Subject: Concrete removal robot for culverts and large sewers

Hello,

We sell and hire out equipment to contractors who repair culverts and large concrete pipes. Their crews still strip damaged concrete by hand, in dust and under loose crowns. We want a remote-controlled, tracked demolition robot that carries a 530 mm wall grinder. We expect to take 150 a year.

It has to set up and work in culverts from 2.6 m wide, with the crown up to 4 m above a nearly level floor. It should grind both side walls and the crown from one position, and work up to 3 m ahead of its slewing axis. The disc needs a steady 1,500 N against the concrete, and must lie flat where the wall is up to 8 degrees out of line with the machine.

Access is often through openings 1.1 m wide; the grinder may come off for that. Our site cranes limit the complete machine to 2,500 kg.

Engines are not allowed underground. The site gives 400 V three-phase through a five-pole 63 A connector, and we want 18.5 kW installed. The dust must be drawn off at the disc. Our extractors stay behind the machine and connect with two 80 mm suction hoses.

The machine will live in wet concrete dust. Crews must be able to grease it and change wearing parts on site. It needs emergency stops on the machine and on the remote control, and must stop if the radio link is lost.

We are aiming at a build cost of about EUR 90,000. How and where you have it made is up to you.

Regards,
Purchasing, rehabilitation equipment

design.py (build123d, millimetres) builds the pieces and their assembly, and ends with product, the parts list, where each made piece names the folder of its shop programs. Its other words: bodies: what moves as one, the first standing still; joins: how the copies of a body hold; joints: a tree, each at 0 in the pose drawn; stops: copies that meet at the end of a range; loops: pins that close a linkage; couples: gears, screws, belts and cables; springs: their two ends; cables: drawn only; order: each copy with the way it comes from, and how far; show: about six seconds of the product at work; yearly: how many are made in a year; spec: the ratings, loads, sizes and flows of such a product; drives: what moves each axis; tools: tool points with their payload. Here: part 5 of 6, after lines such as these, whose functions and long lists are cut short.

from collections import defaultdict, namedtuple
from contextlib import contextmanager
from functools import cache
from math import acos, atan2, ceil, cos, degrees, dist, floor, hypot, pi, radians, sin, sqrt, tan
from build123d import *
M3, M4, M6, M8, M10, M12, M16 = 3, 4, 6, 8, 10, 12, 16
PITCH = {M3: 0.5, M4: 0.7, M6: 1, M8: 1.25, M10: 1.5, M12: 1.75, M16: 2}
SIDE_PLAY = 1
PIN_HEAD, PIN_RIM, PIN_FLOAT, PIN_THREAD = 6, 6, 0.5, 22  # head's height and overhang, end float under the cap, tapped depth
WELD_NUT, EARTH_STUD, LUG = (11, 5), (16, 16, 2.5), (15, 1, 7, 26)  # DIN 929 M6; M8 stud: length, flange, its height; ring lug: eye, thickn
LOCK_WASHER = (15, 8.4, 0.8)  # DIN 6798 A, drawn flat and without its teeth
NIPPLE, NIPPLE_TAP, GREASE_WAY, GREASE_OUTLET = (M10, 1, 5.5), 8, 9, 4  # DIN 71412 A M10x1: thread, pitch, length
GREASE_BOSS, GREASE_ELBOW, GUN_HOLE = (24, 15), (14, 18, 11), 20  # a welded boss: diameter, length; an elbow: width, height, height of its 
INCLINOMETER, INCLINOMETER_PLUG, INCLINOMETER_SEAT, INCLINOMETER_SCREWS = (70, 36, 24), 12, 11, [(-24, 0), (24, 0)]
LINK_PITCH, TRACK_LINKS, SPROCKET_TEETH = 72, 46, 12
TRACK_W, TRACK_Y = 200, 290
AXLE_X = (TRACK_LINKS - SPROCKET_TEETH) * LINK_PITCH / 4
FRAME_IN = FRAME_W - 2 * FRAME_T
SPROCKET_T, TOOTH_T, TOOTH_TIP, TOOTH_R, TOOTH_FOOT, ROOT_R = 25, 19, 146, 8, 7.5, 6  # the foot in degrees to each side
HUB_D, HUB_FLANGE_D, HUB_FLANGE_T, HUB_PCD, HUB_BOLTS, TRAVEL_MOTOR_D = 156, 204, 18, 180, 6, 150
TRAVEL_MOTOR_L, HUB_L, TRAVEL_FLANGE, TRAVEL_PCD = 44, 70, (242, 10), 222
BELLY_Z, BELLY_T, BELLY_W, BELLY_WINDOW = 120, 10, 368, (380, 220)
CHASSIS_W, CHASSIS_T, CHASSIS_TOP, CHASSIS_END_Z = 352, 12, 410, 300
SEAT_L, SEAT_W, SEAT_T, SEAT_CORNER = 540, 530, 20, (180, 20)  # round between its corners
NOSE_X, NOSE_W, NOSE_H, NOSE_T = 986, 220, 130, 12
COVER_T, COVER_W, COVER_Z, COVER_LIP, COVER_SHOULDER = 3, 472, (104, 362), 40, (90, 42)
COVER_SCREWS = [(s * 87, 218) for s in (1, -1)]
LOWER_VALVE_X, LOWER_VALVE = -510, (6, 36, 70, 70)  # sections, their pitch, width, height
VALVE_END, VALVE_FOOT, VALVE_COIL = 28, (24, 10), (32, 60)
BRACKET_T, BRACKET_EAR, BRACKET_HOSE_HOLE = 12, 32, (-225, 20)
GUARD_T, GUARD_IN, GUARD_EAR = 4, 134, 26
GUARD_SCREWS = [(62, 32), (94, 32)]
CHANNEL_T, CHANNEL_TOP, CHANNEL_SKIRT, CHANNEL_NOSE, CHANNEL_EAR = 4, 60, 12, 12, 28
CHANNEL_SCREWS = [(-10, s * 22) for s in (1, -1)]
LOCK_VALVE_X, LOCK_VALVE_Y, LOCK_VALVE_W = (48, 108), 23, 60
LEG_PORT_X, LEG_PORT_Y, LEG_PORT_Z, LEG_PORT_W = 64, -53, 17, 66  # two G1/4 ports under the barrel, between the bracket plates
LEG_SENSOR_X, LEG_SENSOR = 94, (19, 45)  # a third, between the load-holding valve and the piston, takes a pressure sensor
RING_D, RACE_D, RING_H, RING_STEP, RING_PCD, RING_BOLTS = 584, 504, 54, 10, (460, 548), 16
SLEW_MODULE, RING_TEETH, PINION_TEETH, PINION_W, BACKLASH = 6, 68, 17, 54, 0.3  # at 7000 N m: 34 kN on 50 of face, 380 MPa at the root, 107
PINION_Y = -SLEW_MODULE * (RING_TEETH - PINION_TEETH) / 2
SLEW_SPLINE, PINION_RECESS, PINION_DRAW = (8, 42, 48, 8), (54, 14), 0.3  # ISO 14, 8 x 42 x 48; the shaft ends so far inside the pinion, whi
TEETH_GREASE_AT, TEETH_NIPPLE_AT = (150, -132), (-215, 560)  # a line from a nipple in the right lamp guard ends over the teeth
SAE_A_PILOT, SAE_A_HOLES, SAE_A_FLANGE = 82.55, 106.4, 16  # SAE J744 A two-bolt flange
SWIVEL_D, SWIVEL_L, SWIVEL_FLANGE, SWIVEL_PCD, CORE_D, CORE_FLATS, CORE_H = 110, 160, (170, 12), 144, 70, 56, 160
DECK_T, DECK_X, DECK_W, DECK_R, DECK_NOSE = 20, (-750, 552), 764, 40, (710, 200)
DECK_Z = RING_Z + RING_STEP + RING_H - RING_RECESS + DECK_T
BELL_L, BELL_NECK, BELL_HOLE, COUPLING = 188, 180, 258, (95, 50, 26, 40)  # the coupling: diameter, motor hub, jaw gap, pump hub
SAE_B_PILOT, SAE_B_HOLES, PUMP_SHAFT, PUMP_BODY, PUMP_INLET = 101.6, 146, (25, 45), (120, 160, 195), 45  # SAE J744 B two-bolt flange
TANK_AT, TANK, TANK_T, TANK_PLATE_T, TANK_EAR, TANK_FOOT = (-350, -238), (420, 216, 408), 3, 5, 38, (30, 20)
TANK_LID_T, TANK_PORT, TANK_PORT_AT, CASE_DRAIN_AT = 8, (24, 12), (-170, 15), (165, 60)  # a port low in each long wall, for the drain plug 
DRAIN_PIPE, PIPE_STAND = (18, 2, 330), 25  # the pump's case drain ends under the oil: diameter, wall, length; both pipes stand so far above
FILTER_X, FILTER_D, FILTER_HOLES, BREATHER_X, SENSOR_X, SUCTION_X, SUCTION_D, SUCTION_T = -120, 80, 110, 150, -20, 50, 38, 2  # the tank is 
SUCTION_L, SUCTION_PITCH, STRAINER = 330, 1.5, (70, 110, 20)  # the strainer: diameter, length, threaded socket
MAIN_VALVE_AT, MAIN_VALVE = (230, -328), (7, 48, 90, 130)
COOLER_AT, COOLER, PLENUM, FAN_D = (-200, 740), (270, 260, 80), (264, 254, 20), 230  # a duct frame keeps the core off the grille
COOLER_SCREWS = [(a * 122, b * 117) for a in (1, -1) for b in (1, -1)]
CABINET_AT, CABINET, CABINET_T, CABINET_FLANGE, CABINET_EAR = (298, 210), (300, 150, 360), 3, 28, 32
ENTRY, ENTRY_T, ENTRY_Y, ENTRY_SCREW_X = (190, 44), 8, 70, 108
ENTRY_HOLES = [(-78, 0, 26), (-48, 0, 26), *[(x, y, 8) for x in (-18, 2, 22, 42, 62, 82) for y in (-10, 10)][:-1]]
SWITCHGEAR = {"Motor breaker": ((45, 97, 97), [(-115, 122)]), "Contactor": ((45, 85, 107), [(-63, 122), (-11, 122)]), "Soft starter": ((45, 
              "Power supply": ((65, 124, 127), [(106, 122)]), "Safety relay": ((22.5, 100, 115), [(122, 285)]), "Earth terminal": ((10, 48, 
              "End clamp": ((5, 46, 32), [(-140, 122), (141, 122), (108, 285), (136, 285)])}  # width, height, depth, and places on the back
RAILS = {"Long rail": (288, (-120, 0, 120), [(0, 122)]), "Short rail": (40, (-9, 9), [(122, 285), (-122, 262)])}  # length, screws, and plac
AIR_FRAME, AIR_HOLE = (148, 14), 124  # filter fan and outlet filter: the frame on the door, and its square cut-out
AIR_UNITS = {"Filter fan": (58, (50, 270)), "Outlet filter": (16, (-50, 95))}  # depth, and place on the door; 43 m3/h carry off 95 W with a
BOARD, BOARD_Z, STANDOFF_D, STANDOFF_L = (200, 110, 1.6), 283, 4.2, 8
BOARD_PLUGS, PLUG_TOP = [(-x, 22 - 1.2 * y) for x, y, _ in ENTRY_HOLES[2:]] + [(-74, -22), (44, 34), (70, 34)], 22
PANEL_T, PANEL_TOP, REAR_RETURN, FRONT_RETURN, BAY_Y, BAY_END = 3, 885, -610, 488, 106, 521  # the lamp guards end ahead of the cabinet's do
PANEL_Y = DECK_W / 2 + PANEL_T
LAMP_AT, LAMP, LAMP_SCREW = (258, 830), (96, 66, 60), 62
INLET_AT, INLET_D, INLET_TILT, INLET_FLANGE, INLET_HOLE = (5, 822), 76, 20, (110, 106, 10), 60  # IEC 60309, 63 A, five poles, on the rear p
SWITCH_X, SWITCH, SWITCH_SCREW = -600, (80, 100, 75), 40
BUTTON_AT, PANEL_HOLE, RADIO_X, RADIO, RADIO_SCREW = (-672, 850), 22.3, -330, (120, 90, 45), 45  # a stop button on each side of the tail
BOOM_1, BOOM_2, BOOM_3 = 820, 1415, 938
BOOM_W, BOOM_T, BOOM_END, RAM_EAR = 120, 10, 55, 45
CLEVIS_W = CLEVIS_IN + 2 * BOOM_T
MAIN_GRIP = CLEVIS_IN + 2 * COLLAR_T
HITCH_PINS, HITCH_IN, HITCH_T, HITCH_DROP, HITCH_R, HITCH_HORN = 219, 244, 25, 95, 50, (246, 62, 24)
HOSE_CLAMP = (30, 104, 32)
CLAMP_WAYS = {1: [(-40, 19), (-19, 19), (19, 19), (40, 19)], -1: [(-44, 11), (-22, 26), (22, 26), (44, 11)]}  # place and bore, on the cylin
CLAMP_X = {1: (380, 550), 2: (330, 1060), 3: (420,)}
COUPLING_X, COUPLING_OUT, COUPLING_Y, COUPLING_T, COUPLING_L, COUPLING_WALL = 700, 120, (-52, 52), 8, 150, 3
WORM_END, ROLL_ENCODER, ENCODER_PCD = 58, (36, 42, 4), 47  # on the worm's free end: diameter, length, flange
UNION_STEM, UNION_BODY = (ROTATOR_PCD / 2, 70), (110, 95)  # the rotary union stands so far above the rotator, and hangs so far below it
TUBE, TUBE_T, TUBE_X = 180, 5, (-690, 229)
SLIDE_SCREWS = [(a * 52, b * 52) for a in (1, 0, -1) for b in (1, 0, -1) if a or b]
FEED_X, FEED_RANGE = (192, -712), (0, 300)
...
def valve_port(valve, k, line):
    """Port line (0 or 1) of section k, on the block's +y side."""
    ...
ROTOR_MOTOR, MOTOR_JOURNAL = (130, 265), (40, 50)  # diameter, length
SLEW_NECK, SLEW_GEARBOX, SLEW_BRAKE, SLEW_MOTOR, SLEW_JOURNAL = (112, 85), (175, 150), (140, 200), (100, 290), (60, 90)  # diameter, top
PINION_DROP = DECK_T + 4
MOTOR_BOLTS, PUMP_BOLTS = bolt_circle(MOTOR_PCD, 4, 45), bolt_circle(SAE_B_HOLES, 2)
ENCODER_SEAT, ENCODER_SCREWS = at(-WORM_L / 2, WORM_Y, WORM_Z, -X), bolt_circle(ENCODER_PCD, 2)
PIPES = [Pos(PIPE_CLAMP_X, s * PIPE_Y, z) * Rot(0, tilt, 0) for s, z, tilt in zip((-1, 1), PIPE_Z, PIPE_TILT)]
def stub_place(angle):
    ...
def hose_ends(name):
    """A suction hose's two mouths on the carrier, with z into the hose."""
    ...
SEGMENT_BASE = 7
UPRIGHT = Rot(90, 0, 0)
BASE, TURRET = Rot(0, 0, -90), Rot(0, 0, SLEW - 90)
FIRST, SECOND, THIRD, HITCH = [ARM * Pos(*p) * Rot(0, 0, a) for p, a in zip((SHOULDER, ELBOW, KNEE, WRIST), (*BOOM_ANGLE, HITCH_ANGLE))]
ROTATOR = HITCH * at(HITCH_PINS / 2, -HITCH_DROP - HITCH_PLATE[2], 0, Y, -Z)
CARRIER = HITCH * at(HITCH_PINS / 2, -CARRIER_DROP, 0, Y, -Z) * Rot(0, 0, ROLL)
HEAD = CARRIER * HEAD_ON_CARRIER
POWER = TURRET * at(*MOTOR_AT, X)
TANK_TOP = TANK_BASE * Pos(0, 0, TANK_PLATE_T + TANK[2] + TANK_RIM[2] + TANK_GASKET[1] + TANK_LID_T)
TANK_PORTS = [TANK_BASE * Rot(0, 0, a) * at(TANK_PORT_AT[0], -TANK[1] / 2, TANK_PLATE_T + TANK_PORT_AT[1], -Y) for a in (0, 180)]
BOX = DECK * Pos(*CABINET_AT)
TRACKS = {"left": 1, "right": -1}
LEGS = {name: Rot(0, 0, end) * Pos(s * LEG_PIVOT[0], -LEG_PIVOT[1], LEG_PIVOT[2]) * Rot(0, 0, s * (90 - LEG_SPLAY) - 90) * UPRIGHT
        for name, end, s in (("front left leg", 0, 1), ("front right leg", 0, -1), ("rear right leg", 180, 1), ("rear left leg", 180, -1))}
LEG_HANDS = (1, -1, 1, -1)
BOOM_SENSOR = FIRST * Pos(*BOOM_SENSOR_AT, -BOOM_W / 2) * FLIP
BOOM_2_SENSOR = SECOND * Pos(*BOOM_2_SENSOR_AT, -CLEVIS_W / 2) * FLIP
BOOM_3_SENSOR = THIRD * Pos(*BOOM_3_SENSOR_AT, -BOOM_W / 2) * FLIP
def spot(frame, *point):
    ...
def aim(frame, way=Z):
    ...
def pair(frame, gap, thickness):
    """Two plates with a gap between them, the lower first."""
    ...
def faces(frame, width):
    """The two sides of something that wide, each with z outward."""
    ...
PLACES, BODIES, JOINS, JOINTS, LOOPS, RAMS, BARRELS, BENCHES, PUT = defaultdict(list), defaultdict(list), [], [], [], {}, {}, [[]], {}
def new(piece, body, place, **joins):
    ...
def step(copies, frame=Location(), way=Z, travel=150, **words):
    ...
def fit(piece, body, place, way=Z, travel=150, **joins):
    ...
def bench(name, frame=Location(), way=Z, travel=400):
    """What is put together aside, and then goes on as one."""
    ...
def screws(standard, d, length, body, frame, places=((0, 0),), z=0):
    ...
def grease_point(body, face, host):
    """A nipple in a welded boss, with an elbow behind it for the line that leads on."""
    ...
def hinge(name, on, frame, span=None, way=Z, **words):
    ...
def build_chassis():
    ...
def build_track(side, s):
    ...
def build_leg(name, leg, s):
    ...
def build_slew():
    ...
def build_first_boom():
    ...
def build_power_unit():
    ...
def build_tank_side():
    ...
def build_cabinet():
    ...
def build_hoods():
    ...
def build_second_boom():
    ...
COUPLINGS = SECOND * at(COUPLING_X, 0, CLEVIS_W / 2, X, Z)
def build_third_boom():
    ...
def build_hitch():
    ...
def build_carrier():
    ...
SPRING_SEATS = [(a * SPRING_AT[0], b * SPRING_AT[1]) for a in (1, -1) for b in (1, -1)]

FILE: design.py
def build_shroud():
    body, level = "shroud", lambda z: HEAD * Pos(0, 0, z)
    drum = fit("Shroud drum", body, HEAD)
    for angle in ADJUSTER_AT:
        fit("Nut block", body, HEAD * Rot(0, 0, angle) * Pos(DRUM_R - DRUM_T - NUT_BLOCK[1], 0, ADJUSTER_Z + ADJUSTER_SCREW - NUT_BLOCK[2] / 2), -X, weld=drum)
    back = fit("Shroud back", body, level(HOUSING_BACK), weld=drum)
    for angle in STUB_AT:
        fit("Suction stub", body, HEAD * stub_place(angle), travel=220, weld=[drum, back])
    for s in (1, -1):
        fit("Drum boss", body, HEAD * at(y=s * (GIMBAL_R - GIMBAL_GAP), up=Y * s, ahead=Z), weld=drum)
    step([new("Spring spigot", body, level(DRUM_Z[1]) * Pos(*p), weld=back) for p in SPRING_SEATS], HEAD)
    grease_point(body, level(DRUM_Z[1] + 2) * Pos(0, SPINDLE_NIPPLE_Y) * Rot(0, 0, 90), "Shroud back")
    for place in RIM_PLACES:
        screws("ISO7380", M4, 12, body, HEAD * place)
    with bench("spindle", HEAD, -Z):
        housing = fit("Bearing housing", body, HEAD)
        front, rear = level(BEARING_Z[0]) * FLIP, level(BEARING_Z[1])
        step([new("Bearing cup", body, front, press=housing), new("Bearing cone", "rotor", front)], front)
        fit("Shaft seal", body, level(HOUSING_FRONT + 1 + SEAL[2]) * FLIP, press=housing)  # its sprung lip faces the dust, and lets spent grease out
        fit("Labyrinth ring", body, HEAD, -Z, press=housing)
        fit("Grease elbow", body, HEAD * at(0, -HOUSING_D / 2, SPINDLE_GREASE_Z, -Y, Z), travel=NIPPLE_TAP)
        fit("Rotor spindle", "rotor", HEAD, -Z, 300, press="Bearing cone-1")
        step([new("Bearing cup", body, rear, press=housing), new("Bearing cone", "rotor", rear)], rear)
        fit("Lock nut", "rotor", level(CONE_Z[1]))
    screws("ISO10642", M6, 16, body, HEAD, HOUSING_SCREWS, DRUM_Z[1])
    step([new("Rotor motor", body, level(DRUM_Z[1]) * Rot(0, 0, 180)), new("Rotor motor shaft", "rotor", level(DRUM_Z[1]))], HEAD)
    screws("ISO4762", M12, 40, body, HEAD, SAE_A_BOLTS, DRUM_Z[1] + SAE_A_FLANGE)
    face = level(DISC_Z) * FLIP
    fit("Rotor disc", "rotor", level(DISC_Z), -Z)
    screws("ISO4017", M10, 25, "rotor", face, bolt_circle(DISC_PCD, DISC_BOLTS))
    step([new("Diamond segment", "rotor", face * place) for place in SEGMENT_PLACES], face)
    screws("ISO10642", M8, 16, "rotor", face, [place * Pos(s * SEGMENT_SCREW, 0) for place in SEGMENT_PLACES for s in (1, -1)], SEGMENT_BASE)


def build_skirt():
    body, lug_t = "shroud", BAND_LUG[2]
    skirt = fit("Skirt", body, HEAD * Rot(0, 0, BAND_LOCK), -Z)
    lugs = [HEAD * Rot(0, 0, a) * Pos(BAND_R, 0, BAND_LUG_Z) for a in ADJUSTER_AT]
    lock = HEAD * Rot(0, 0, BAND_LOCK) * at(BAND_R + LOCK_BOLT, 0, sum(BAND_Z) / 2, Y)
    with bench("skirt band", HEAD, -Z):
        band = fit("Skirt band", body, HEAD * Rot(0, 0, BAND_LOCK), clamp=skirt)
        for place in lugs:
            fit("Band lug", body, place, X, weld=band)
    near, far = faces(lock, LOCK_GAP + 2 * BAND_T)
    screws("ISO4017", M8, 30, body, near)
    fit("Nut", body, far, travel=20)
    for angle, lug in zip(ADJUSTER_AT, lugs):
        foot, eye = HEAD * Rot(0, 0, angle) * at(DRUM_R, 0, ADJUSTER_Z, X, Z), lug * Pos(ADJUSTER_BOLT_R - BAND_R, 0)
        fit("Skirt adjuster", body, foot)
        screws("ISO7380", M6, 16, body, foot, [(ADJUSTER_SCREW, s * ADJUSTER_SCREW_Y) for s in (1, -1)], ADJUSTER_T)
        step([new("Nut", body, eye * Pos(0, 0, z)) for z in (lug_t, ADJUSTER_Z - BAND_LUG_Z - NUT_H, ADJUSTER_Z - BAND_LUG_Z + ADJUSTER_T)], eye, X, 30)
        screws("ISO4017", M8, 80, body, eye * FLIP)


def trunnion(piece, body, seat, eye, screw):
    fit("Gimbal shim", body, seat, -X, 100)
    fit("Gimbal shim", body, seat * Pos(0, 0, GIMBAL_GAP + eye + TRUNNION_PLAY))
    fit(piece, body, seat)
    screws("ISO10642", M8, screw, body, seat, TRUNNION_SCREWS, trunnion_profile(eye)[-1][1])


def hose_cuff(body, end, stub):
    cuff = fit("Hose cuff", body, end, travel=HOSE_LAP + 5, press=stub)
    fit("Band clamp", body, end * Pos(0, 0, 4), travel=CUFF_L, clamp=cuff)


def dust_hose_ends(k):
    """A dust hose's two mouths, with z into the hose."""
    return CARRIER * PIPES[k] * at(PIPE_X[1] - HOSE_LAP, up=X), COUPLINGS * Pos(COUPLING_OUT, COUPLING_Y[k], (COUPLING_L + COUPLING_T) / 2 - HOSE_LAP)


def build_head():
    with bench("fork plate", HEAD, -Z):
        fit("Fork plate", "slide", HEAD * Pos(0, 0, FORK_BASE))
        back = HEAD * Pos(0, 0, FORK_BASE + FORK_PLATE[2])
        fit("Hose hook", "slide", back)
        step([new("Lock washer", "slide", back * Pos(*p, HANGER_T)) for p in HOOK_BOLTS], back, travel=20)
        screws("ISO4017", M8, 16, "slide", back, HOOK_BOLTS, HANGER_T + LOCK_WASHER[2])
    screws("ISO10642", M8, 20, "slide", HEAD * FLIP, SLIDE_SCREWS, -FORK_BASE)
    with bench("fork", HEAD, -Z):
        fork = fit("Gimbal fork", "slide", HEAD)
        for arm in (HEAD, HEAD * Rot(0, 0, 180)):
            ribs = [fit("Fork rib", "slide", place, -Y, weld=fork) for place in pair(arm * UPRIGHT, 2 * RIB_Y, RIB_T)]
            bar, ends = arm * Pos(SPRING_AT[0], 0, RIB_STEP - SPRING_BAR[2]), [(0, s * SPRING_AT[1]) for s in (1, -1)]
            fit("Spring bar", "slide", bar, -Z, weld=ribs)
            step([new("Spring post", "slide", bar * Pos(*p, -POST_L)) for p in ends], bar, -Z)
            screws("ISO4017", M8, 25, "slide", bar, ends, SPRING_BAR[2])
    screws("ISO4762", M10, 40, "slide", HEAD * FLIP, FORK_BOLTS, FORK_T - FORK_BASE)
    for x, y in FORK_BOLTS:
        step([new("Fork nut", "slide", back * Pos(x, y))], path=[[18 * v for v in aim(HEAD)], [120 * v for v in aim(HEAD, Y * y)]])
    step([new("Centring spring", "slide", HEAD * Pos(*p, DRUM_Z[1])) for p in SPRING_SEATS], HEAD, -Z)
    ears = [HEAD * Rot(0, 0, 90 * k) * at(GIMBAL_R, up=X, ahead=Z) for k in range(4)]
    with bench("gimbal ring", HEAD, -Z):
        quarters = [fit("Ring quarter", "gimbal ring", HEAD * Rot(0, 0, 90 * k)) for k in range(4)]
        for k, ear in enumerate(ears):
            JOINS.append([quarters[k], quarters[k - 1], "weld"])
            plate = fit("Shroud ear" if k % 2 else "Fork ear", "gimbal ring", ear, weld=quarters[k])
            for s in () if k % 2 else (1, -1):
                fit("Float stop", "gimbal ring", ear * Rot(0, 0, s * FLOAT) * Pos(STOP_Z - STOP_BLOCK[0] / 2, s * (EAR_W + STOP_BLOCK[1]) / 2, EAR_T), weld=plate)
    for ear in ears[::2]:
        trunnion("Fork trunnion", "gimbal ring", ear * Pos(0, 0, EAR_T), FORK_T, 40)
    with bench("shroud", HEAD, -Z, 500):
        build_shroud()
    for ear in ears[1::2]:
        trunnion("Trunnion", "shroud", ear * Pos(0, 0, -GIMBAL_GAP), EAR_T, 40)
    build_skirt()
    hinge("head yaw", "slide", HEAD, (-FLOAT, FLOAT), X, moves="gimbal ring", holds_by="load")
    hinge("head pitch", "gimbal ring", HEAD, (-FLOAT, FLOAT), Y, moves="shroud", holds_by="load")
    hinge("rotor", "shroud", HEAD)
    for name, (angle, pipe, _, _) in HOSE_RUNS.items():
        for body, end, stub in zip(("shroud", "carrier"), hose_ends(name), (f"Suction stub-{STUB_AT.index(angle) + 1}", f"Y pipe-{pipe + 1}")):
            hose_cuff(body, CARRIER * end, stub)
    for k in range(len(PIPES)):
        for body, end, stub in zip(("carrier", "second boom"), dust_hose_ends(k), ("Y pipe", "Coupling stub")):
            hose_cuff(body, end, f"{stub}-{k + 1}")


build_chassis()
for track in TRACKS.items():
    build_track(*track)
for outrigger, hand in zip(LEGS.items(), LEG_HANDS):
    build_leg(*outrigger, hand)
for nose in (BASE, BASE * Rot(0, 0, 180)):
    fit("Bracket cover", "chassis", nose * at(NOSE_X, up=X))
    screws("ISO4017", M10, 16, "chassis", nose * at(NOSE_X, up=X), COVER_SCREWS, COVER_T)
for stage in (build_slew, build_power_unit, build_first_boom, build_tank_side, build_cabinet, build_hoods, build_second_boom, build_third_boom, build_hitch, build_carrier, build_head):
    stage()


# ======== Hoses and cables
CABLES = []
LEG_HOSE, WORK_HOSE, ROTOR_HOSE, MAIN_HOSE, PILOT_HOSE = 12, 18, 21, 25, 10  # compact wire-braid hoses of 6, 10, 12, 16 and 5 bore
SLEEVE, SIGNAL_CABLE, MAINS_CABLE, MAINS_CORE, WIRE, GREASE_LINE = 45, 7, 22, 7, 5, 6
OIL, SIGNAL, MAINS, EARTH, DUST = "black rubber", "#55585c plastic", "#c8501e rubber", "green plastic", "#d8c48e plastic"
SECTIONS = ("slew", "lift", "undercarriage", "tool", "tilt", "dipper", "reach")  # of the main valve bank
ELBOW_LOOP, PIN_BERTH = 120, 38  # the hoses pass so far outside the elbow, and so far beside a boom pin's collar


def on(body, frame, *points):
    return [(body, Vector(spot(frame, *p))) for p in points]


def lay(d, finish, *stretches, bend=4):
    """A hose or cable along straight legs, with each corner rounded to bend x d, wider where it turns less than 90 degrees, or as wide as its legs allow."""
    bodies, points = zip(*[corner for stretch in stretches for corner in stretch])
    legs = [b - a for a, b in zip(points, points[1:])]
    halves = [0, *[tan(radians(a.get_angle(b)) / 2) + 1e-6 for a, b in zip(legs, legs[1:])], 0]
    stations = [(bodies[0], points[0], legs[0])]
    for k in range(1, len(legs)):
        back = halves[k] * min(bend * d / min(halves[k], 1) ** 0.5, *[legs[i].length / (halves[i] + halves[i + 1]) for i in (k - 1, k)])
        stations += [(bodies[k], points[k] + legs[i].normalized() * way * back, legs[i]) for i, way in ((k - 1, -1), (k, 1))]
    stations.append((bodies[-1], points[-1], legs[-1]))
    stations = [a for a, b in zip(stations, stations[1:]) if (a[1] - b[1]).length > 1] + stations[-1:]
    CABLES.append({"d": d, "finish": finish, "through": [[body, spot(Pos(point)), aim(Location(), leg)] for body, point, leg in stations]})


def below(*points):
    return on("chassis", BASE, *points)


def above(*points):
    return on("turret", TURRET, *points)


def inside(*points):
    return on("turret", BOX, *points)


def carried(*points):
    return on("carrier", CARRIER, *points)


def lock_valve(name, ram, line, side=0):
    """Into a cylinder's load-holding valve, from above or from one side."""
    x, top = LOCK_VALVE_X[line] + (14, -14)[line], ram.tube / 2 + 22
    ends = [(x, top - 11, side * z) for z in (120, LOCK_VALVE_W / 2)] if side else [(x, top + y, 0) for y in (110 - 25 * line, 0)]
    return on(f"{name} barrel", BARRELS[name], *ends)


def lay_undercarriage():
    def port(k, line, reach):
        y, out, z = valve_port(LOWER_VALVE, k, line)
        return below((LOWER_VALVE_X - out, y, BELLY_Z + z), (LOWER_VALVE_X - out - reach, y, BELLY_Z + z))

    def leg(name, inward, line):
        """In through the bracket's grommet, round a slack loop between its plates, and up to the cylinder."""
        (x, y), lane, step = BRACKET_HOSE_HOLE, inward * LEG_PORT_Z * (1 - 2 * line), 24 * line - 12
        return (on("chassis", LEGS[name], (x - 35, y + step, inward * 105), (x - 20, y + step, lane), (-180, -15, lane), (-95, 40, lane))
                + on(f"{name} barrel", BARRELS[name], (LEG_PORT_X, LEG_PORT_Y - 35, lane), (LEG_PORT_X, LEG_PORT_Y, lane)))

    def sensor(name, inward):
        """The same way, between the two hoses, to the cylinder's pressure sensor."""
        (x, y), plug_y = BRACKET_HOSE_HOLE, LEG_PORT_Y - LEG_SENSOR[1]
        return (on("chassis", LEGS[name], (x + 10, y + 15, inward * 105), (x + 20, y + 15, 0), (-170, -40), (-55, -30), (-65, 50))
                + on(f"{name} barrel", BARRELS[name], (LEG_SENSOR_X, plug_y - 40), (LEG_SENSOR_X, plug_y)))

    for (side, s), (track, rear, front) in zip(TRACKS.items(), ((5, 4, 3), (0, 1, 2))):
        socket = lambda x: below(*[(LOWER_VALVE_X + x, s * 122, z) for z in (BELLY_Z + LOWER_VALVE[3] - 2, 252)])
        lay(WIRE, SIGNAL, socket(-24), sensor(f"rear {side} leg", s))
        lay(WIRE, SIGNAL, socket(24), below((-300, s * 90, 252), (450, s * 90, 252)), sensor(f"front {side} leg", -s))
        for line in (0, 1):
            high = 268 + 16 * line
            lay(WORK_HOSE, OIL, port(track, line, 62), below((-AXLE_X, s * (TRACK_Y - FRAME_IN / 2 - TRAVEL_MOTOR_L), 168 + 32 * line)))
            lay(LEG_HOSE, OIL, port(rear, line, 90), leg(f"rear {side} leg", s, line))
            lay(LEG_HOSE, OIL, port(front, 1 - line, 55 + 18 * line), below((-610 - 18 * line, s * 18, high), (-300, s * 75, high), (450, s * 75, high)), leg(f"front {side} leg", -s, line))
        lay(WORK_HOSE, OIL, below((-SWIVEL_D / 2, 0, 322 + 17 * s), (-330, 0, 322 + 17 * s), (LOWER_VALVE_X, s * 122, 310), (LOWER_VALVE_X, s * 122, BELLY_Z + LOWER_VALVE[3] - 2)))  # pressure and return
    lay(SIGNAL_CABLE, SIGNAL, below((0, 0, CHASSIS_TOP + SEAT_T - SWIVEL_L), (0, 0, 232), (-400, 18, 232), (LOWER_VALVE_X + LOWER_VALVE[2] / 4 + VALVE_COIL[0] / 2, 18, 232)))


def main_port(section, line, y):
    x, out, z = valve_port(MAIN_VALVE, SECTIONS.index(section), line)
    return above((MAIN_VALVE_AT[0] + x, MAIN_VALVE_AT[1] + out, DECK_Z + z), (MAIN_VALVE_AT[0] + x, y, DECK_Z + z))

LID_Z, VALVE_TOP, COOLER_TOP = spot(TANK_TOP)[2], DECK_Z + MAIN_VALVE[3] - 2, COOLER_AT[1] + COOLER[1] / 2


def lay_power_unit():
    (tank_x, tank_y), pump, cooler_x = TANK_AT, POWER * Pos(0, 0, BELL_L), DECK_X[0] + COOLER[2] - 20
    lay(SUCTION_D, OIL, above((tank_x + SUCTION_X, tank_y, LID_Z + PIPE_STAND), (tank_x + SUCTION_X, tank_y, 1104), (-62, tank_y, 1104), (-62, tank_y, 848)), on("turret", pump, (-110, 118, PUMP_INLET), (-28, 118, PUMP_INLET)))
    lay(MAIN_HOSE, OIL, on("turret", pump, (-25, 103, 110)), above((50, 90, 850), (48, -310, 850), (48, -310, VALVE_TOP)))  # pressure
    lay(PILOT_HOSE, OIL, on("turret", pump, (-25, 108, 150)), above((90, 90, 864), (78, -200, 864), (412, -328, 864), (412, -328, VALVE_TOP)))  # load signal
    lay(ROTOR_HOSE, OIL, on("turret", pump, (-PUMP_BODY[0] / 2, 30, 78), (-100, 30, 78)), above((21, 50, 830), (5, -178, 830), (5, -178, LID_Z + 105)),
        on("turret", TANK_TOP, (*CASE_DRAIN_AT, 105), (*CASE_DRAIN_AT, PIPE_STAND)))  # the pump's case drain: 3 l/min lose 0.04 bar warm and 0.2 bar cold
    lay(MAIN_HOSE, OIL, above((34, -322, 590), (-100, -322, 590), (-100, -315, 1010), (cooler_x, -300, 1010), (cooler_x, -300, COOLER_TOP)))  # return, through the cooler and the filter
    lay(MAIN_HOSE, OIL, above((cooler_x, tank_y, COOLER_TOP), (cooler_x, tank_y, LID_Z + 32), (tank_x + FILTER_X - FILTER_D / 2, tank_y, LID_Z + 32)))
    for line, (y, *course) in enumerate([(-200, (110, -210, 670), (105, PINION_Y, 738)), (-205, (225, -235, 725), (125, PINION_Y, 778))]):
        lay(LEG_HOSE, OIL, main_port("slew", line, y), above(*course, (SLEW_MOTOR[0] / 2 + 8, *course[-1][1:])))
    for line, (y, *course) in enumerate([(-150, (120, -105, 705), (-150, -70, 785)), (-160, (140, -100, 760), (-155, -50, 805))]):
        lay(WORK_HOSE, OIL, main_port("lift", line, y), above(*course), lock_valve("lift", LIFT_RAM, 1 - line))
    for line, (y, *course) in enumerate([(-225, (180, -100, 645), (160, -30, 640), (75, 0, 572)), (-210, (180, -85, 695), (220, -25, 610), (190, 0, 538))]):
        lay(WORK_HOSE, OIL, main_port("undercarriage", line, y), above(*course, (CORE_D / 2, *course[-1][1:])))
    for line in (0, 1):
        lay(WORK_HOSE, OIL, main_port("reach", line, -96), above((790, -96, 545 + 20 * line), (880 - 50 * line, -90, 620 + 80 * line)), lock_valve("reach", REACH_RAM, line))


def past_pin(x, way, side):
    return x, way, side * (MAIN_GRIP / 2 + PIN_BERTH)


def up_the_arm(k, side):
    """Way k of the clamps on one side: up the first boom, in a loop round the elbow, and through the second boom's first clamp."""
    way, lane = CLAMP_WAYS[side][k][0], side * (BOOM_W + HOSE_CLAMP[2]) / 2
    near, out = 10 - 0.3 * way, ELBOW_LOOP + 1.3 * way
    return (on("first boom", FIRST, (180, way, lane), (CLAMP_X[1][1] + 70, way, lane), past_pin(BOOM_1 - near, out, side))
            + on("second boom", SECOND, past_pin(near, out, side), *[(CLAMP_X[2][0] + x, way, lane + side * (BOOM_T + SIDE_PLAY)) for x in (-70, 75)]))


def over_the_knee(k, side):
    way = CLAMP_WAYS[side][k][0]
    return on("second boom", SECOND, (BOOM_2 - 230, way, side * (CLEVIS_W + HOSE_CLAMP[2]) / 2), past_pin(BOOM_2, way, side))


def to_the_tool(k):
    """Over the knee, along the third boom, in a loop under the wrist, and into the stem of the rotator's union."""
    way, lane = CLAMP_WAYS[-1][k][0], -(BOOM_W + HOSE_CLAMP[2]) / 2
    sag, mouth, angle, y = [((575, -230, -100), (-55, -85, -110), 105, -72), ((690, -220, -145), (-105, -50, -110), 65, -68),
                            ((680, -260, -80), (-95, -80, -35), 20, -68), ((680, -120, -110), (-45, -45, -90), 105, -50)][k]
    ports = [polar((HITCH_PINS / 2, 0), -r, angle) for r in (112, UNION_STEM[0] / 2)]
    return (over_the_knee(k, -1) + on("third boom", THIRD, (230, way, lane), (CLAMP_X[3][0] + 110 + way / 2, way, lane), sag)
            + on("hitch", HITCH, mouth, *[(x, y, z) for x, z in ports]))


def bus_socket(body, seat, end, reach):
    """Out of one end of an inclinometer."""
    return on(body, seat, *[(end * (INCLINOMETER[0] / 2 + INCLINOMETER_PLUG + out), 0, INCLINOMETER[2] / 2) for out in (0, reach)])


def lay_arm():
    """Each hose lies in a loop on the deck, which pays out as the first boom reaches forward."""
    for line, (y, *loop) in enumerate([(-175, (155, -75, 770), (515, -330, 650)), (-145, (170, -230, 790), (450, -280, 740))]):
        lay(WORK_HOSE, OIL, main_port("dipper", line, y), above(*loop), up_the_arm(line, 1), lock_valve("dipper", DIPPER_RAM, line, -1))
    for line, (y, *loop) in enumerate([(-90, (225, -200, 800), (410, -250, 760)), (-175, (35, -220, 795), (355, -235, 825))]):
        knee = on("third boom", THIRD, (255 - 25 * line, -50 + 20 * line, 124), (130 - 25 * line, 180 - 10 * line, 124))
        lay(WORK_HOSE, OIL, main_port("tilt", line, y), above(*loop), up_the_arm(2 + line, 1), over_the_knee(2 + line, 1), knee, lock_valve("tilt", TILT_RAM, 1 - line, 1))
    for line, (y, *loop) in enumerate([(-135, (270, -70, 785), (220, 145, 610), (410, 230, 570)), (-160, (210, -90, 700), (190, 205, 640), (435, 145, 600))]):
        lay(MAIN_HOSE, OIL, main_port("tool", line, y), above(*loop), up_the_arm(1 + line, -1), to_the_tool(1 + line))  # the tool's pressure and return
    leak = on("turret", TANK_PORTS[1], (0, 0, TANK_PORT[1] + PILOT_HOSE / 2), (0, 70, TANK_PORT[1] + PILOT_HOSE / 2))  # from a banjo fitting
    lay(PILOT_HOSE, OIL, leak, above((-45, -75, 605), (-95, 215, 590), (335, 115, 530), (455, 115, 585)), up_the_arm(0, -1), to_the_tool(0), bend=8)  # leak oil; its branches from the slew and travel motors are left undrawn
    lay(SIGNAL_CABLE, SIGNAL, from_board(4), above((-15, 40, 885), (375, 200, 570)), bus_socket("first boom", BOOM_SENSOR, -1, 55)[::-1], bend=12)  # the bus to the head, through the booms' inclinometers
    way, straight = CLAMP_WAYS[-1][3][0], 28
    clamp = on("first boom", FIRST, (CLAMP_X[1][0] - straight, way, -(BOOM_W + HOSE_CLAMP[2]) / 2))
    behind, ahead = [on("second boom", SECOND, (x, way, -(CLEVIS_W + HOSE_CLAMP[2]) / 2)) for x in (CLAMP_X[2][0] + straight, CLAMP_X[2][1] - straight)]
    lay(SIGNAL_CABLE, SIGNAL, bus_socket("first boom", BOOM_SENSOR, 1, 13), clamp, up_the_arm(3, -1)[1:-1], behind, bus_socket("second boom", BOOM_2_SENSOR, -1, 13)[::-1], bend=12)
    lay(SIGNAL_CABLE, SIGNAL, bus_socket("second boom", BOOM_2_SENSOR, 1, 55), ahead, to_the_tool(3)[:2], bus_socket("third boom", BOOM_3_SENSOR, -1, 13)[::-1], bend=12)
    clamp = on("third boom", THIRD, (CLAMP_X[3][0] - straight, way, -(BOOM_W + HOSE_CLAMP[2]) / 2))
    lay(SIGNAL_CABLE, SIGNAL, bus_socket("third boom", BOOM_3_SENSOR, 1, 13), clamp, to_the_tool(3)[3:], bend=12)
    stem = [(x, -72, z) for x, z in [polar((HITCH_PINS / 2, 0), r, 130) for r in (120, UNION_STEM[0] / 2)]]
    lay(WIRE, SIGNAL, on("hitch", ROTATOR * ENCODER_SEAT, *[(0, 0, ROLL_ENCODER[1] + z) for z in (0, 25)]), on("hitch", HITCH, (-75, -72, 187), (-75, -72, 92), *stem))  # roll encoder


def head_port(k, line, y):
    x, out, z = valve_port(HEAD_VALVE, k, line)
    return carried(*[(HEAD_VALVE_X + x, reach, TUBE / 2 + BANK_PAD[2] + z) for reach in (out, y)])


def hand_port(valve, k, y):
    x, z = shifted(HAND_PORTS, valve)[k]
    return carried((x, SHELL_T + HAND_VALVE[2] - G14[2] - SHELL_W / 2, z), (x, y, z))


def lay_carrier():
    bank_end = HEAD_VALVE_X + HEAD_VALVE[0] * HEAD_VALVE[1] / 2 + VALVE_END
    union = lambda y, z: (-sqrt((UNION_BODY[0] / 2) ** 2 - y ** 2), y, z)
    for d, finish, y, z in ((MAIN_HOSE, OIL, -26, 152), (MAIN_HOSE, OIL, 14, 152), (PILOT_HOSE, OIL, -26, 122), (SIGNAL_CABLE, SIGNAL, 14, 122)):
        lay(d, finish, carried(union(y, z), (bank_end, y, z)))
    lay(WIRE, SIGNAL, bus_socket("carrier", CARRIER * HEAD_SENSOR, -1, 30), carried(*[(bank_end - 14, y, 116) for y in (-77, 2 - HEAD_VALVE[2] / 2)]))
    for line, s in enumerate((-1, 1)):
        x, y, z = valve_port(HEAD_VALVE, 2, line)
        level = lambda off: SADDLE_WINDOW_Z + s * off
        lay(PILOT_HOSE, OIL, head_port(1, line, 105), carried((-300, 80, level(6)), (-285, 80, level(6)), (-165, 65, level(40)), (-105, 40, level(30)), union(36, level(15))))  # the rotator's motor, through the union
        lay(ROTOR_HOSE, OIL, carried((HEAD_VALVE_X + x, y + ROTOR_HOSE / 2, TUBE / 2 + BANK_PAD[2] + z), (-290, 58, level(13)), (-95, 55, level(13)), (*SLEEVE_START[:2], level(ROTOR_HOSE / 2))))  # from elbow fittings, and on in the guard
    lay(PILOT_HOSE, OIL, head_port(0, 1, 95), carried((-585, 140, 195)), hand_port(LEVER_AT, 0, -35)[::-1])  # the feed: flow valve, pressure valve, piston side
    lay(PILOT_HOSE, OIL, hand_port(LEVER_AT, 1, -55), hand_port(KNOB_AT, 0, -55)[::-1])
    lay(PILOT_HOSE, OIL, hand_port(KNOB_AT, 2, -55), carried((bank_end - 14, -45, 241), (bank_end - 14, -30, TUBE / 2 + BANK_PAD[2] + HEAD_VALVE[3] - 2)))  # its relief, to the return
    starts = (hand_port(KNOB_AT, 1, -58) + carried((-330, -62, 140)), head_port(0, 0, 95) + carried((-615, 95, 130), (-615, -73, 130)))
    for line, start in enumerate(starts):
        port, step = FEED_X[0] - LOCK_VALVE_X[0], 11 * line
        lay(PILOT_HOSE, OIL, start, carried((215 + step, -62 - step, 140 - step), (400 + step, -50, 365 - step), (635 - step, 10, 365 - step), (655 - step, 110, 205 + step), (400 - step, 150, 165 + step),
                                            (300, -36, 32 * line - 16), (port, -36, 32 * line - 16)), bend=20)


ROOF_Z = CABINET[2] + CABINET_T


def plug(k, reach):
    x, z = -BOARD_PLUGS[k][0], CABINET_T + BOARD_Z + BOARD_PLUGS[k][1]
    return inside((x, PLUG_TOP, z), (x, reach, z))


def terminal(piece, end, x, y, reach, copy=0):
    """Out of the top (end 1) or the bottom (end -1) of a unit in the cabinet."""
    (_, height, _), places = SWITCHGEAR[piece]
    return inside(*[(places[copy][0] + x, y, CABINET_T + places[copy][1] + end * (height / 2 + out)) for out in (0, reach)])


def through_roof(k):
    """Up through grommet k, and back along the cabinet's roof."""
    x, y, _ = ENTRY_HOLES[2 + k]
    lane, z = 10 - 8 * (k // 2), ROOF_Z + 42 + 9 * (k % 2)
    return inside((x, ENTRY_Y + y, z), (x, lane, z), (-CABINET[0] / 2 - 25 - 9 * (k % 2), lane, z))


def from_board(k):
    return plug(k, ENTRY_Y + ENTRY_HOLES[2 + k][1]) + through_roof(k)


def along_deck(k, rear):
    """On down to the deck, and back beside the motor."""
    y, z = 132 - 8 * (k // 2), DECK_Z + 34 - 9 * (k % 2)
    return from_board(k) + above((135 - 9 * (k % 2), y + 30, 775), (125 - 9 * (k % 2), y, z), (rear, y, z))


def lay_cabinet():
    (supply_x, *_), (motor_x, *_) = ENTRY_HOLES[:2]
    switch_z = PANEL_TOP - 50
    lay(MAINS_CABLE, MAINS, above((PANEL_X[0] + 25, *INLET_AT), (SWITCH_X - SWITCH[0] / 2, 0, switch_z)))
    lay(MAINS_CABLE, MAINS, above((SWITCH_X + SWITCH[0] / 2, 0, switch_z), (-425, 0, 815), (-150, -10, 815), (-125, 215, 895), (-60, 290, 1000)), inside((supply_x, ENTRY_Y, 500), (supply_x, ENTRY_Y, ROOF_Z)))
    lay(MAINS_CABLE, MAINS, on("turret", POWER, (-20, 196, -70), (-20, 196, 60)), above((-80, 185, 960)), inside((motor_x, ENTRY_Y - 30, 480), (motor_x, ENTRY_Y, 390), (motor_x, ENTRY_Y, ROOF_Z)))
    for copy, (x, piece, stagger) in enumerate(((supply_x, "Motor breaker", -8), (motor_x, "Soft starter", 12))):
        core = lambda a, b, drop: inside(*[(x + 4 * a, ENTRY_Y + 4 * b, ROOF_Z - z) for z in (0, drop)])  # each sheath ends under its grommet, and four cores go on
        lay(MAINS_CORE, EARTH, core(-1, -1, 35), terminal("Earth terminal", 1, 0, 34 - 10 * copy, 39, copy)[::-1])
        for pole, (a, b) in enumerate(((-1, 1), (1, 1), (1, -1)), -1):
            lay(MAINS_CORE, MAINS, core(a, b, 70 - stagger * pole), terminal(piece, 1, 14 * pole, ENTRY_Y + 4 * b, 45 + stagger * pole)[::-1])
    for pole in (-1, 0, 1):
        x, y = 14 * pole, 50 + 12 * pole
        lay(MAINS_CORE, MAINS, terminal("Motor breaker", -1, x, y, 34), terminal("Contactor", -1, x, y, 40)[::-1])
        lay(MAINS_CORE, MAINS, terminal("Contactor", 1, x, y, 34), terminal("Contactor", 1, x, y, 34, 1)[::-1])
        lay(MAINS_CORE, MAINS, terminal("Contactor", -1, x, y, 54, 1), terminal("Soft starter", -1, x, y, 34)[::-1])
    lay(WIRE, MAINS, terminal("Motor breaker", -1, 0, 18, 44), terminal("Power supply", -1, 0, 18, 30)[::-1])
    lay(WIRE, SIGNAL, plug(11, 42), terminal("Power supply", 1, -20, 42, 30)[::-1])  # 24 V
    lay(WIRE, SIGNAL, plug(12, 42), inside((-44, 42, 240)), terminal("Soft starter", 1, -12, 25, 25)[::-1])  # run input
    lay(WIRE, SIGNAL, plug(13, 42), inside((-70, 42, 240)), terminal("Contactor", 1, -12, 22, 30)[::-1])  # first contactor's coil
    lay(WIRE, SIGNAL, terminal("Safety relay", -1, 0, 14, 22), terminal("Contactor", 1, 12, 14, 48, 1)[::-1])  # second contactor's coil, and both mirror contacts
    lay(WIRE, SIGNAL, terminal("Contactor", 1, -8, 14, 22, 1), terminal("Contactor", 1, 8, 14, 22)[::-1])
    lay(SIGNAL_CABLE, SIGNAL, plug(7, 52), inside((60, 52, 210)), terminal("Safety relay", -1, 0, 52, 28)[::-1])
    lugs = [on("turret", place, *[(LUG[3] + x, 0, LUG[2] / 2) for x in (0, 26)]) for place in PLACES["Ring lug"]]
    lay(MAINS_CORE, EARTH, lugs[0], terminal("Earth terminal", -1, 0, 34, 36)[::-1])  # cabinet
    lay(WIRE, EARTH, terminal("Earth terminal", -1, 0, 23, 19, 1), terminal("Power supply", 1, 0, 23, 35)[::-1])
    fan_x = AIR_HOLE / 2 - AIR_UNITS["Filter fan"][1][0]
    lay(WIRE, SIGNAL, terminal("Safety relay", 1, 0, 90, 17), inside((95, 118, 355), (95, 118, 280), (45, 118, 280), (45, 118, 325), (fan_x, 118, 325)))  # filter fan, with a plug and slack for the door
    lay(WIRE, EARTH, lugs[1], inside((105, 73, 195), (105, 118, 195), (105, 149, 215)), lugs[3][:1])  # door
    lay(MAINS_CORE, EARTH, lugs[2], above((475, 100, 560)), lugs[4][::-1])  # deck
    lay(MAINS_CORE, EARTH, lugs[5], lugs[6][::-1])  # hood frame


def lay_electrics():
    lamp = lambda s: above(*[(DECK_X[1] - LAMP[2] / 2, s * (LAMP_AT[0] - LAMP[0] / 2 - y), LAMP_AT[1]) for y in (40, 0)])
    lay(SIGNAL_CABLE, SIGNAL, from_board(0)[:3], above((325, 170, 960), (440, 160, 900)), lamp(1))
    lay(SIGNAL_CABLE, SIGNAL, from_board(1), above((80, 135, 850), (110, -145, 860)), lamp(-1))
    lay(SIGNAL_CABLE, SIGNAL, from_board(2), above((105, 195, 855), (120, -120, 875), (134, -305, 825), (134, -305, DECK_Z + MAIN_VALVE[3] + VALVE_COIL[1])))  # main valve
    for k, z in ((3, 598), (5, 608)):  # slip ring, slew encoder
        lay(SIGNAL_CABLE, SIGNAL, from_board(k), above((115, 130 - 4 * k, 735), (90, 120 - 4 * k, 655), (0, 60, z), (0, CORE_FLATS / 2 - 3, z)))
    radio = lambda y: above(*[(RADIO_X - RADIO[0] / 2 - x, y, PANEL_TOP - 25) for x in (70, 0)])
    lay(SIGNAL_CABLE, SIGNAL, along_deck(6, -435), above((-460, 62, 600)), radio(22))
    (x, z), back, hole = BUTTON_AT, PANEL_Y - 38, ENTRY_HOLES[2 + 7]  # the two stop channels, in a screened cable of their own
    lay(SIGNAL_CABLE, SIGNAL, terminal("Safety relay", -1, 0, 85, 28), inside((70, 100, 205), (hole[0], ENTRY_Y + hole[1], 330)), through_roof(7)[:1], above((320, 325, 930), (-525, 325, 925), (x + 70, back, z), (x + 9, back, z)))
    lay(SIGNAL_CABLE, SIGNAL, above((x, back, z + 9), (x, back, 905), (-655, 215, 905), (-655, 110, 870), (-655, -275, 875), (-655, -290, 905), (x, -back, 955), (x, -back, z + 9)))
    lay(SIGNAL_CABLE, SIGNAL, above((x + 9, -back, z), (-595, -back, z), (-595, -90, 860)), radio(-22))
    lay(SIGNAL_CABLE, SIGNAL, along_deck(8, -425), above((-585, 10, 620), (-585, *COOLER_AT), (DECK_X[0] + COOLER[2] + 55, *COOLER_AT)))
    for k, x, radius in ((9, SENSOR_X, 14), (10, FILTER_X, FILTER_D / 2)):
        x, y = x + TANK_AT[0], -60 - 10 * k
        lay(SIGNAL_CABLE, SIGNAL, along_deck(k, -385), above((-520, y + 165, 570), (-575, y, 820), (-575, y, LID_Z + 20), (x, y, LID_Z + 20), (x, TANK_AT[1] + radius, LID_Z + 20)))


def lay_grease_lines():
    outlet = lambda body, k: on(body, PLACES["Grease elbow"][k], *[(GREASE_ELBOW[0] + x, 0, GREASE_ELBOW[2]) for x in (0, 25)])
    lay(GREASE_LINE, "zinc steel", outlet("turret", 0), above((DECK_X[1] - 55, TEETH_GREASE_AT[1], DECK_Z + GREASE_ELBOW[2])), outlet("turret", 1)[::-1])  # slew teeth
    lay(GREASE_LINE, "zinc steel", outlet("shroud", 2), on("shroud", HEAD, (0, -HOUSING_D / 2 - GREASE_ELBOW[2], 20)), outlet("shroud", 3)[::-1])  # spindle


def ribbed(d, rib, pitch, finish, first, course, last, bodies):
    """A hose with a spiral rib, from one mouth over a course on the carrier to the other."""
    first, last = Plane(first), Plane(last)
    line = Edge.make_spline([first.origin, *[spot(CARRIER, *p) for p in course], last.origin], [first.z_dir, -last.z_dir], scale=False)
    per_turn, per_span, spiral_r = 6, 36, (d + rib) / 2
    steps, planes = per_span * round(per_turn * line.length / pitch / per_span), [first]
    for origin, along in [(line @ (k / steps), line % (k / steps)) for k in range(1, steps + 1)]:
        planes.append(Plane(origin, planes[-1].y_dir.cross(along), along))
    stations = [(bodies[round(k / per_span) * len(bodies) // (steps // per_span + 1)], plane.location * Rot(0, 0, 360 * k / per_turn)) for k, plane in enumerate(planes)]
    CABLES.append({"d": d, "finish": finish, "through": [[body, spot(frame), aim(frame)] for body, frame in stations[::per_span]]})
    CABLES.append({"d": rib, "finish": finish, "through": [[body, spot(frame, spiral_r), aim(frame, Vector(0, 2 * pi * spiral_r, pitch))] for body, frame in stations]})


def lay_ribbed_hoses():
    mouth = Pos(0, 0, CUFF_L)
    for name, (*_, course) in HOSE_RUNS.items():
        first, last = [CARRIER * end * mouth for end in hose_ends(name)]
        ribbed(PIPE_D, SPIRAL_D, SPIRAL_PITCH, DUST, first, course, last, ("shroud", "carrier"))
    for k, course in enumerate(DUST_RUNS):
        first, last = [end * mouth for end in dust_hose_ends(k)]
        ribbed(PIPE_D, SPIRAL_D, SPIRAL_PITCH, DUST, first, course, last, ("carrier", "hitch", "third boom", "second boom"))
    motor = HEAD * at(0, ROTOR_MOTOR[0] / 2 + 8, DRUM_Z[1] + 0.63 * ROTOR_MOTOR[1], Y)
    ribbed(SLEEVE, *SLEEVE_WRAP, OIL, CARRIER * at(*SLEEVE_START, X + Y / 2), SLEEVE_RUN, motor, ("carrier", "carrier", "shroud"))


for stage in (lay_undercarriage, lay_power_unit, lay_arm, lay_carrier, lay_cabinet, lay_electrics, lay_grease_lines, lay_ribbed_hoses):
    stage()


# ======== Materials, bought parts and ratings
S355, S235 = "structural steel S355", "mild steel S235"
YELLOW, BLACK, GREY = "#e2a907 paint", "#24262c paint", "#b3b5b4 paint"
MADE = [
    (S355, BLACK, ["Belly plate", "Chassis side", "Chassis bulkhead", "Cross member", "Ring seat", "Nose plate", "Outer track plate", "Inner track plate", "Track frame top", "Tensioner seat",
        "Yoke plate", "Yoke arm", "Idler", "Idler hub", "Bracket plate", "Leg boss", "Belly cover", "Deck", "Tower web", "Motor bracket", "Drive fork", "Hitch cheek", "Hitch plate",
        "Nose spacer", "Bracket tie", "Chassis end plate", "Drum boss", "Spring spigot", "Spring post", "Bearing housing", "Rotor disc", "Drive brace", "Pin keeper", "Shroud back", "Skirt band"]),
    (S235, BLACK, ["Chassis lid", "Bracket cover", "Rear panel", "Left lamp guard", "Right lamp guard", "Hood frame", "Counterweight", "Tank foot", "Tank bottom", "Tank wall", "Tank lid",
        "Suction pipe", "Tilt guard", "Shroud drum", "Suction stub", "Band lug", "Tank port", "Nut block", "Tank rim", "Drain pipe", "Grease boss"]),
    (S355, "blackened steel", ["Slide tube", "Slide end", "Labyrinth ring"]),
    (S355, YELLOW, ["Leg side", "Leg floor", "Toe plate", "Sole", "Foot pad", "Tower cheek", "Boom boss", "Nose boss", "First boom side", "First boom web", "Second boom side", "Second boom top",
        "Second boom bottom", "Pin collar", "Coupling bracket", "Coupling stub", "Third boom side", "Third boom top", "Third boom bottom", "Rocker", "Rocker tie", "Link head", "Link foot",
        "Link cheek", "Link face"]),
    (S235, YELLOW, ["Guard side", "Guard roof", "Rod guard", "Side panel"]),
    (S355, GREY, ["Link spacer", "Carrier tube", "Saddle", "Tail frame", "Mount plate", "Gimbal fork", "Fork plate", "Fork rib", "Spring bar", "Ring quarter", "Shroud ear", "Fork ear", "Float stop",
        "Mount rib", "Bank pad", "Pipe bracket", "Hose hanger", "Hose hook"]),
    (S235, GREY, ["Cabinet shell", "Cabinet floor", "Cabinet roof", "Cabinet sill", "Cabinet door", "Carrier cover", "Valve housing", "Housing end"]),
    (S235, "zinc steel", ["Skirt adjuster", "Pad shim", "Pin cap 20", "Pin cap 30", "Pin cap 35", "Pin cap 40", "Pin cap 50"]),
    ("steel C45", "blackened steel", ["Track roller"]),
    ("wear steel 450 HB", BLACK, ["Sprocket"]),
    ("alloy steel 42CrMo4", "nickel-plated steel", ["Boom pin", "Leg pin", "Rocker pin", "Hitch pin", "Short ram pin", "Ram pin", "Tower ram pin", "Axle pin", "Guard pin", "Tilt base pin",
        "Tilt eye pin", "Feed base pin", "Feed eye pin"]),
    ("case-hardening steel 16MnCr5", "steel", ["Slew pinion"]),
    ("phosphor bronze", "bronze", ["Trunnion", "Fork trunnion", "Gimbal shim"]),
    ("acetal (POM)", "white plastic", ["Slide pad", "Mouth pad"]),
    ("foam", "#d9a514 rubber", ["Skirt"]),
    ("foam", "black rubber", ["Door gasket"]),
    ("rubber NBR", "black rubber", ["Foot rubber", "Tank gasket"]),
    ("felt", "#3a3a3a felt", ["Slide wiper"]),
    ("ASA", "#e2a907 plastic", ["Hood"]),
    ("spring steel", "blackened steel", ["Centring spring"]),
    ("FR4", "green plastic", ["Controller board"]),
]


def female(d, depth, places, pitch=None):
    """Tapped holes of a bought unit; each place's z points out of the hole."""
    return [{"male": False, "d": d, "pitch": pitch or PITCH[d], "from": spot(p), "to": spot(p, 0, 0, -depth)} for p in places]


def male(d, pitch, length):
    return [{"male": True, "d": d, "pitch": pitch, "from": [0, 0, 0], "to": [0, 0, length]}]


def unit(name, kg, finish=BLACK, threads=None, material="steel"):
    return {"bought": name, "material": material, "finish": finish, "grams": round(1000 * kg), **({"threads": threads} if threads else {})}


def ram_pieces(kind, ram, barrel_kg, rod_kg, barrel_threads=None, rod_threads=None, valve="load-holding valve", rating="180 bar"):
    name = f"hydraulic cylinder {ram.bore}/{ram.rod} x {ram.stroke}, {ram.closed} closed, greased and sealed cross tubes for {ram.pin} mm pins, {valve}, {rating}"
    return {f"{kind} cylinder barrel": unit(name, barrel_kg, BLACK, barrel_threads), f"{kind} cylinder rod": unit(name, rod_kg, "chrome", rod_threads)}


def ups(points, z=0, up=Z):
    return [at(x, y, z, up) for x, y in points]


SADDLE_THREADS = female(M8, 16, [at(x, CHANNEL_TOP - CHANNEL_T, z, Y) for x, z in CHANNEL_SCREWS])
BOOM_RATING = "180 bar supply; tube, seals and valve hold 250 bar"  # the grinding force raises the locked oil above the supply's pressure
TRAVEL = "hydraulic travel motor 12 cm3 with planetary gearbox 33:1 and spring-applied brake, 180 bar"
RING = f"four-point ball slewing ring {RING_D} x {RING_STEP + RING_H}, sealed, with centring spigots, {RING_TEETH} induction-hardened inner teeth of module {SLEW_MODULE}"
SLEW_UNIT = "hydraulic orbital motor 125 cm3 with cross-port relief, planetary gearbox 6.2:1 and spring-applied brake for 3200 N m, shaft ISO 14 8 x 42 x 48, 200 bar"
ROTOR_UNIT = "hydraulic orbital motor 80 cm3 with run-down check valve, SAE A flange, 1 inch 6B splined shaft, 250 bar"
MANIFOLD = "hydraulic rotary union, 3 ways, with 24 V slip ring and slew encoder"
MOTOR = "IEC induction motor 160 B5, 18.5 kW, 1460 rpm, 400 V, with thermistors"
PUMP = "load-sensing axial piston pump 45 cm3 with power limiter, SAE B flange, 250 bar"
SLEW_DRIVE_UNIT = "sealed worm slew drive gearbox 9 inch, 61:1, self-locking, with hydraulic motor 50 cm3, five-way rotary union for 250 bar and CAN slip ring"
LAMP_UNIT = "LED work lamp 24 V 20 W, IP67"
ISOLATOR = "main switch 400 V 63 A, three poles, enclosed, IP65, with padlockable handle"
TAPER = "taper roller bearing 30208, 40 x 80 x 19.75"
BOUGHT = {
    **ram_pieces("Leg", LEG_RAM, 7.5, 6.2, female(M8, 14, [at(x, y, s * GUARD_IN / 2, Z * s) for x, y in GUARD_SCREWS for s in (1, -1)]) + female(G14[0], G14[2], [LEG_SENSOR_PORT], G14[1]),
                 SADDLE_THREADS, "pilot-operated load-holding check valve 4:1 with a G1/4 gauge port on the piston side",
                 "180 bar supply; E355+SR tube, seals and valve hold 350 bar"),  # with the arm out over one foot, the locked oil stands far above the supply's pressure
    **ram_pieces("Lift", LIFT_RAM, 14, 10, rating=BOOM_RATING), **ram_pieces("Reach", REACH_RAM, 15.5, 11, rating=BOOM_RATING), **ram_pieces("Dipper", DIPPER_RAM, 15, 11.5, rating=BOOM_RATING),
    **ram_pieces("Tilt", TILT_RAM, 9.5, 7, None, SADDLE_THREADS), **ram_pieces("Feed", FEED_RAM, 5, 4.5, valve="load-holding valve on the rod side only"),
    "Rubber track": unit(f"rubber track belt {TRACK_W} x {LINK_PITCH} x {TRACK_LINKS} with steel cords and core bars", 44, "black rubber", material="rubber"),
    "Travel motor": unit(TRAVEL, 13),

    "Travel hub": unit(TRAVEL, 9, threads=female(M10, HUB_FLANGE_T, ups(bolt_circle(HUB_PCD, HUB_BOLTS), -SPROCKET_T / 2))),
    "Track tensioner": unit("grease track tensioner 56 x 250", 4),
    "Chassis valve bank": unit("proportional valve bank, 6 sections, CAN bus, with four analogue inputs, 24 V 30 W, 250 bar", 12, "blackened steel"),
    "Main valve bank": unit("load-sensing proportional valve bank, 7 sections, CAN bus, with dump valve and pressure sensors, 24 V 60 W, 250 bar", 34, "blackened steel"),
    "Head valve bank": unit("proportional valve bank, 3 sections, CAN bus, with a proportional reducing and relieving valve on the feed, 24 V 20 W, 250 bar", 7, "aluminium", material="aluminium"),
    "Slew ring inner": unit(RING, 26, "blackened steel"),
    "Slew ring outer": unit(RING, 26, threads=female(M12, RING_H, ups(bolt_circle(RING_PCD[1], RING_BOLTS), RING_STEP + RING_H))),
    "Slew motor": unit(SLEW_UNIT, 30), "Slew motor shaft": unit(SLEW_UNIT, 3, "ground steel", female(M12, PIN_THREAD - PINION_DRAW, ups([(0, 0)], PINION_DRAW - PINION_DROP - PINION_HUB, -Z))),
    "Rotor motor": unit(ROTOR_UNIT, 11), "Rotor motor shaft": unit(ROTOR_UNIT, 0.8, "ground steel"),
    "Manifold body": unit(MANIFOLD, 9), "Manifold core": unit(MANIFOLD, 7, "ground steel"),
    "Pump motor": unit(MOTOR, 80, "#3d5a80 paint"), "Pump motor rotor": unit(MOTOR, 32, "ground steel"),
    "Jaw coupling": unit("jaw coupling size 42, keyed bores 42 and 25, pump hub shortened to 40", 3, "blackened steel"),
    "Bell housing": unit("bell housing 350 x 188 for IEC 160 and SAE B", 6, "aluminium", female(M12, 22, ups(PUMP_BOLTS, BELL_L)), "aluminium"),
    "Piston pump": unit(PUMP, 19), "Pump shaft": unit(PUMP, 0.5, "ground steel"),
    "Return filter": unit("tank-top return filter 100 l/min, 10 micron, with clogging switch", 1.6, "aluminium", material="aluminium"),
    "Suction strainer": unit("suction strainer 100 l/min, 125 micron, M38x1.5", 0.15, "stainless steel", female(SUCTION_D, STRAINER[2], ups([(0, 0)], STRAINER[2]), SUCTION_PITCH), "PA6"),
    "Tank breather": unit("tank breather M12", 0.1, "black plastic", male(M12, PITCH[M12], -TANK_LID_T), "PA6"),
    "Oil sensor": unit("oil level and temperature sensor M12, 24 V", 0.15, "brass", male(M12, PITCH[M12], -TANK_LID_T), "brass"),
    "Oil cooler": unit("oil cooler 6 kW with fan 24 V 80 W", 7, threads=female(M6, 12, ups(COOLER_SCREWS, 0, -Z)), material="aluminium"),
    **{piece: unit(f"{name}, snaps on a 35 mm rail", kg, "grey plastic", material="PC V0") for piece, name, kg in (
        ("Motor breaker", "motor circuit breaker 400 V, 34 to 40 A, size S0, finger-safe", 0.4), ("Contactor", "contactor 400 V 38 A AC-3, size S0, 24 V coil, mirror contact, finger-safe", 0.6),
        ("Soft starter", "soft starter 400 V 18.5 kW with bypass and phase-order monitor, finger-safe", 0.5), ("Power supply", "enclosed power supply 400 V to 24 V 15 A, fused", 1),
        ("Safety relay", "two-channel safety relay 24 V 2 W with cross-fault and contactor monitoring, 4 NO 6 A", 0.2))},
    "Earth terminal": unit("protective earth terminal block for 10 mm2, two clamps, snaps on and earths a 35 mm rail", 0.03, EARTH, material="PA6 V0"),
    "End clamp": unit("end clamp, snaps on a 35 mm rail", 0.005, "grey plastic", material="PA6 V0"),
    **{piece: unit(f"top-hat rail EN 60715, 35 x 7.5 x {length}", length / 3000, "zinc steel") for piece, (length, _, _) in RAILS.items()},
    "Filter fan": unit("snap-in cabinet filter fan 24 V 5.5 W, 55 m3/h, with fine mat and gasket, IP54", 0.6, "grey plastic", material="ABS V0"),
    "Outlet filter": unit("snap-in cabinet outlet filter with fine mat and gasket, IP54", 0.2, "grey plastic", material="ABS V0"),
    "Inclinometer": unit("gyro-compensated inclination sensor, CAN bus in and out, 24 V 1 W, IP69K", 0.12, "aluminium", material="aluminium"),
    "Roll encoder": unit("contactless multi-turn absolute encoder 36 mm, CAN bus, 24 V 1 W, IP69K", 0.14, "black paint", material="aluminium"),
    "Pressure sensor": unit("pressure transmitter 400 bar, G1/4, 4 to 20 mA, 24 V, with M12 plug, IP69K", 0.06, "stainless steel", male(*G14[:2], 1 - G14[2]), "stainless steel 304"),
    "Grease elbow": unit("elbow fitting M10x1 for 6 mm grease pipe", 0.025, "zinc steel", male(*NIPPLE[:2], -NIPPLE[2])),
    "Cable entry plate": unit("cable entry plate with 13 sealing grommets and strain relief, IP65", 0.12, "black plastic", material="TPE"),
    "Work lamp": unit(LAMP_UNIT, 0.6, threads=female(M6, 10, ups(bolt_circle(2 * LAMP_SCREW, 2))), material="aluminium"), "Lamp lens": unit(LAMP_UNIT, 0.08, "white plastic", material="glass"),
    "Power inlet": unit("IEC 60309 angled panel inlet 400 V 63 A, five poles, IP67, with flange gasket", 0.6, "red plastic", material="PA6"),
    "Main switch": unit(ISOLATOR, 0.35, "grey plastic", female(M6, 10, ups(bolt_circle(2 * SWITCH_SCREW, 2, 90))), "PA6 V0"), "Switch handle": unit(ISOLATOR, 0.07, "red plastic", material="PA6"),
    "Radio receiver": unit("radio control receiver with aerial, CAN bus and two-channel stop relay, 24 V 3 W", 0.5, "black plastic", female(M6, 10, ups(bolt_circle(2 * RADIO_SCREW, 2))), "PA6"),
    "Stop button": unit("one-piece emergency stop switch 22 mm, 40 mm head, 2 NC, 24 V 3 A", 0.04, "red plastic", male(PANEL_THREAD, 1.5, -PANEL_NECK), "PA6"),
    "Panel nut": unit("panel nut M22x1.5", 0.01, "zinc steel", female(PANEL_THREAD, PANEL_NUT_H, ups([(0, 0)], PANEL_NUT_H), 1.5)),
    **{piece: unit(name, 0.55, "zinc steel", female(G14[0], G14[2], ups(HAND_PORTS[:ports], -HAND_VALVE[2], -Z), G14[1]) + male(PANEL_THREAD, 1.5, PANEL_NECK)) for piece, ports, name in (
        ("Flow valve", 2, "panel-mounted hydraulic flow valve with free return, G1/4, 250 bar"), ("Pressure valve", 3, "panel-mounted hydraulic pressure reducing and relieving valve with free return, G1/4, 6 to 35 bar"))},
    "Weld nut": unit("hexagon weld nut DIN 929 M6", 0.003, "steel", female(M6, WELD_NUT[1], ups([(0, 0)], WELD_NUT[1])), "mild steel"),
    "Earth stud": unit("earth weld stud M8 x 16 with a 16 mm contact flange, steel 4.8, copper plated", 0.009, "copper", male(M8, PITCH[M8], EARTH_STUD[0]), "mild steel"),
    "Ring lug": unit("crimp ring terminal M8 for earth wire of 10 mm2", 0.004, "tin-plated copper", material="copper"),
    "Lock washer": unit("serrated lock washer DIN 6798 A 8.4", 0.001, "zinc steel", material="spring steel"),
    "Drain plug": unit("drain plug M12 with a captive sealing ring", 0.03, "zinc steel", male(M12, PITCH[M12], -TANK_PORT[1])),
    **{piece: unit("rubber edging for hose ways, cut to length", kg, "black rubber", material="rubber NBR") for piece, kg in (("Hose grommet", 0.013), ("Bulkhead edging", 0.027), ("Saddle edging", 0.023))},
    "Valve lever": unit("valve lever for a 12 mm stem", 0.04, "black plastic", material="PA6"), "Valve knob": unit("fluted valve knob for a 12 mm stem", 0.12, "aluminium", material="aluminium"),
    "Hose clamp": unit("four-way hose clamp block 19 mm", 0.06, "black plastic", material="PA6"),
    "Tool hose clamp": unit("four-way hose clamp block 26 and 11 mm", 0.06, "black plastic", material="PA6"),
    "Rotator housing": unit(SLEW_DRIVE_UNIT, 29, threads=female(M12, 22, ups(ROTATOR_SCREWS)) + female(M4, 10, [ENCODER_SEAT * Pos(*p) for p in ENCODER_SCREWS])),
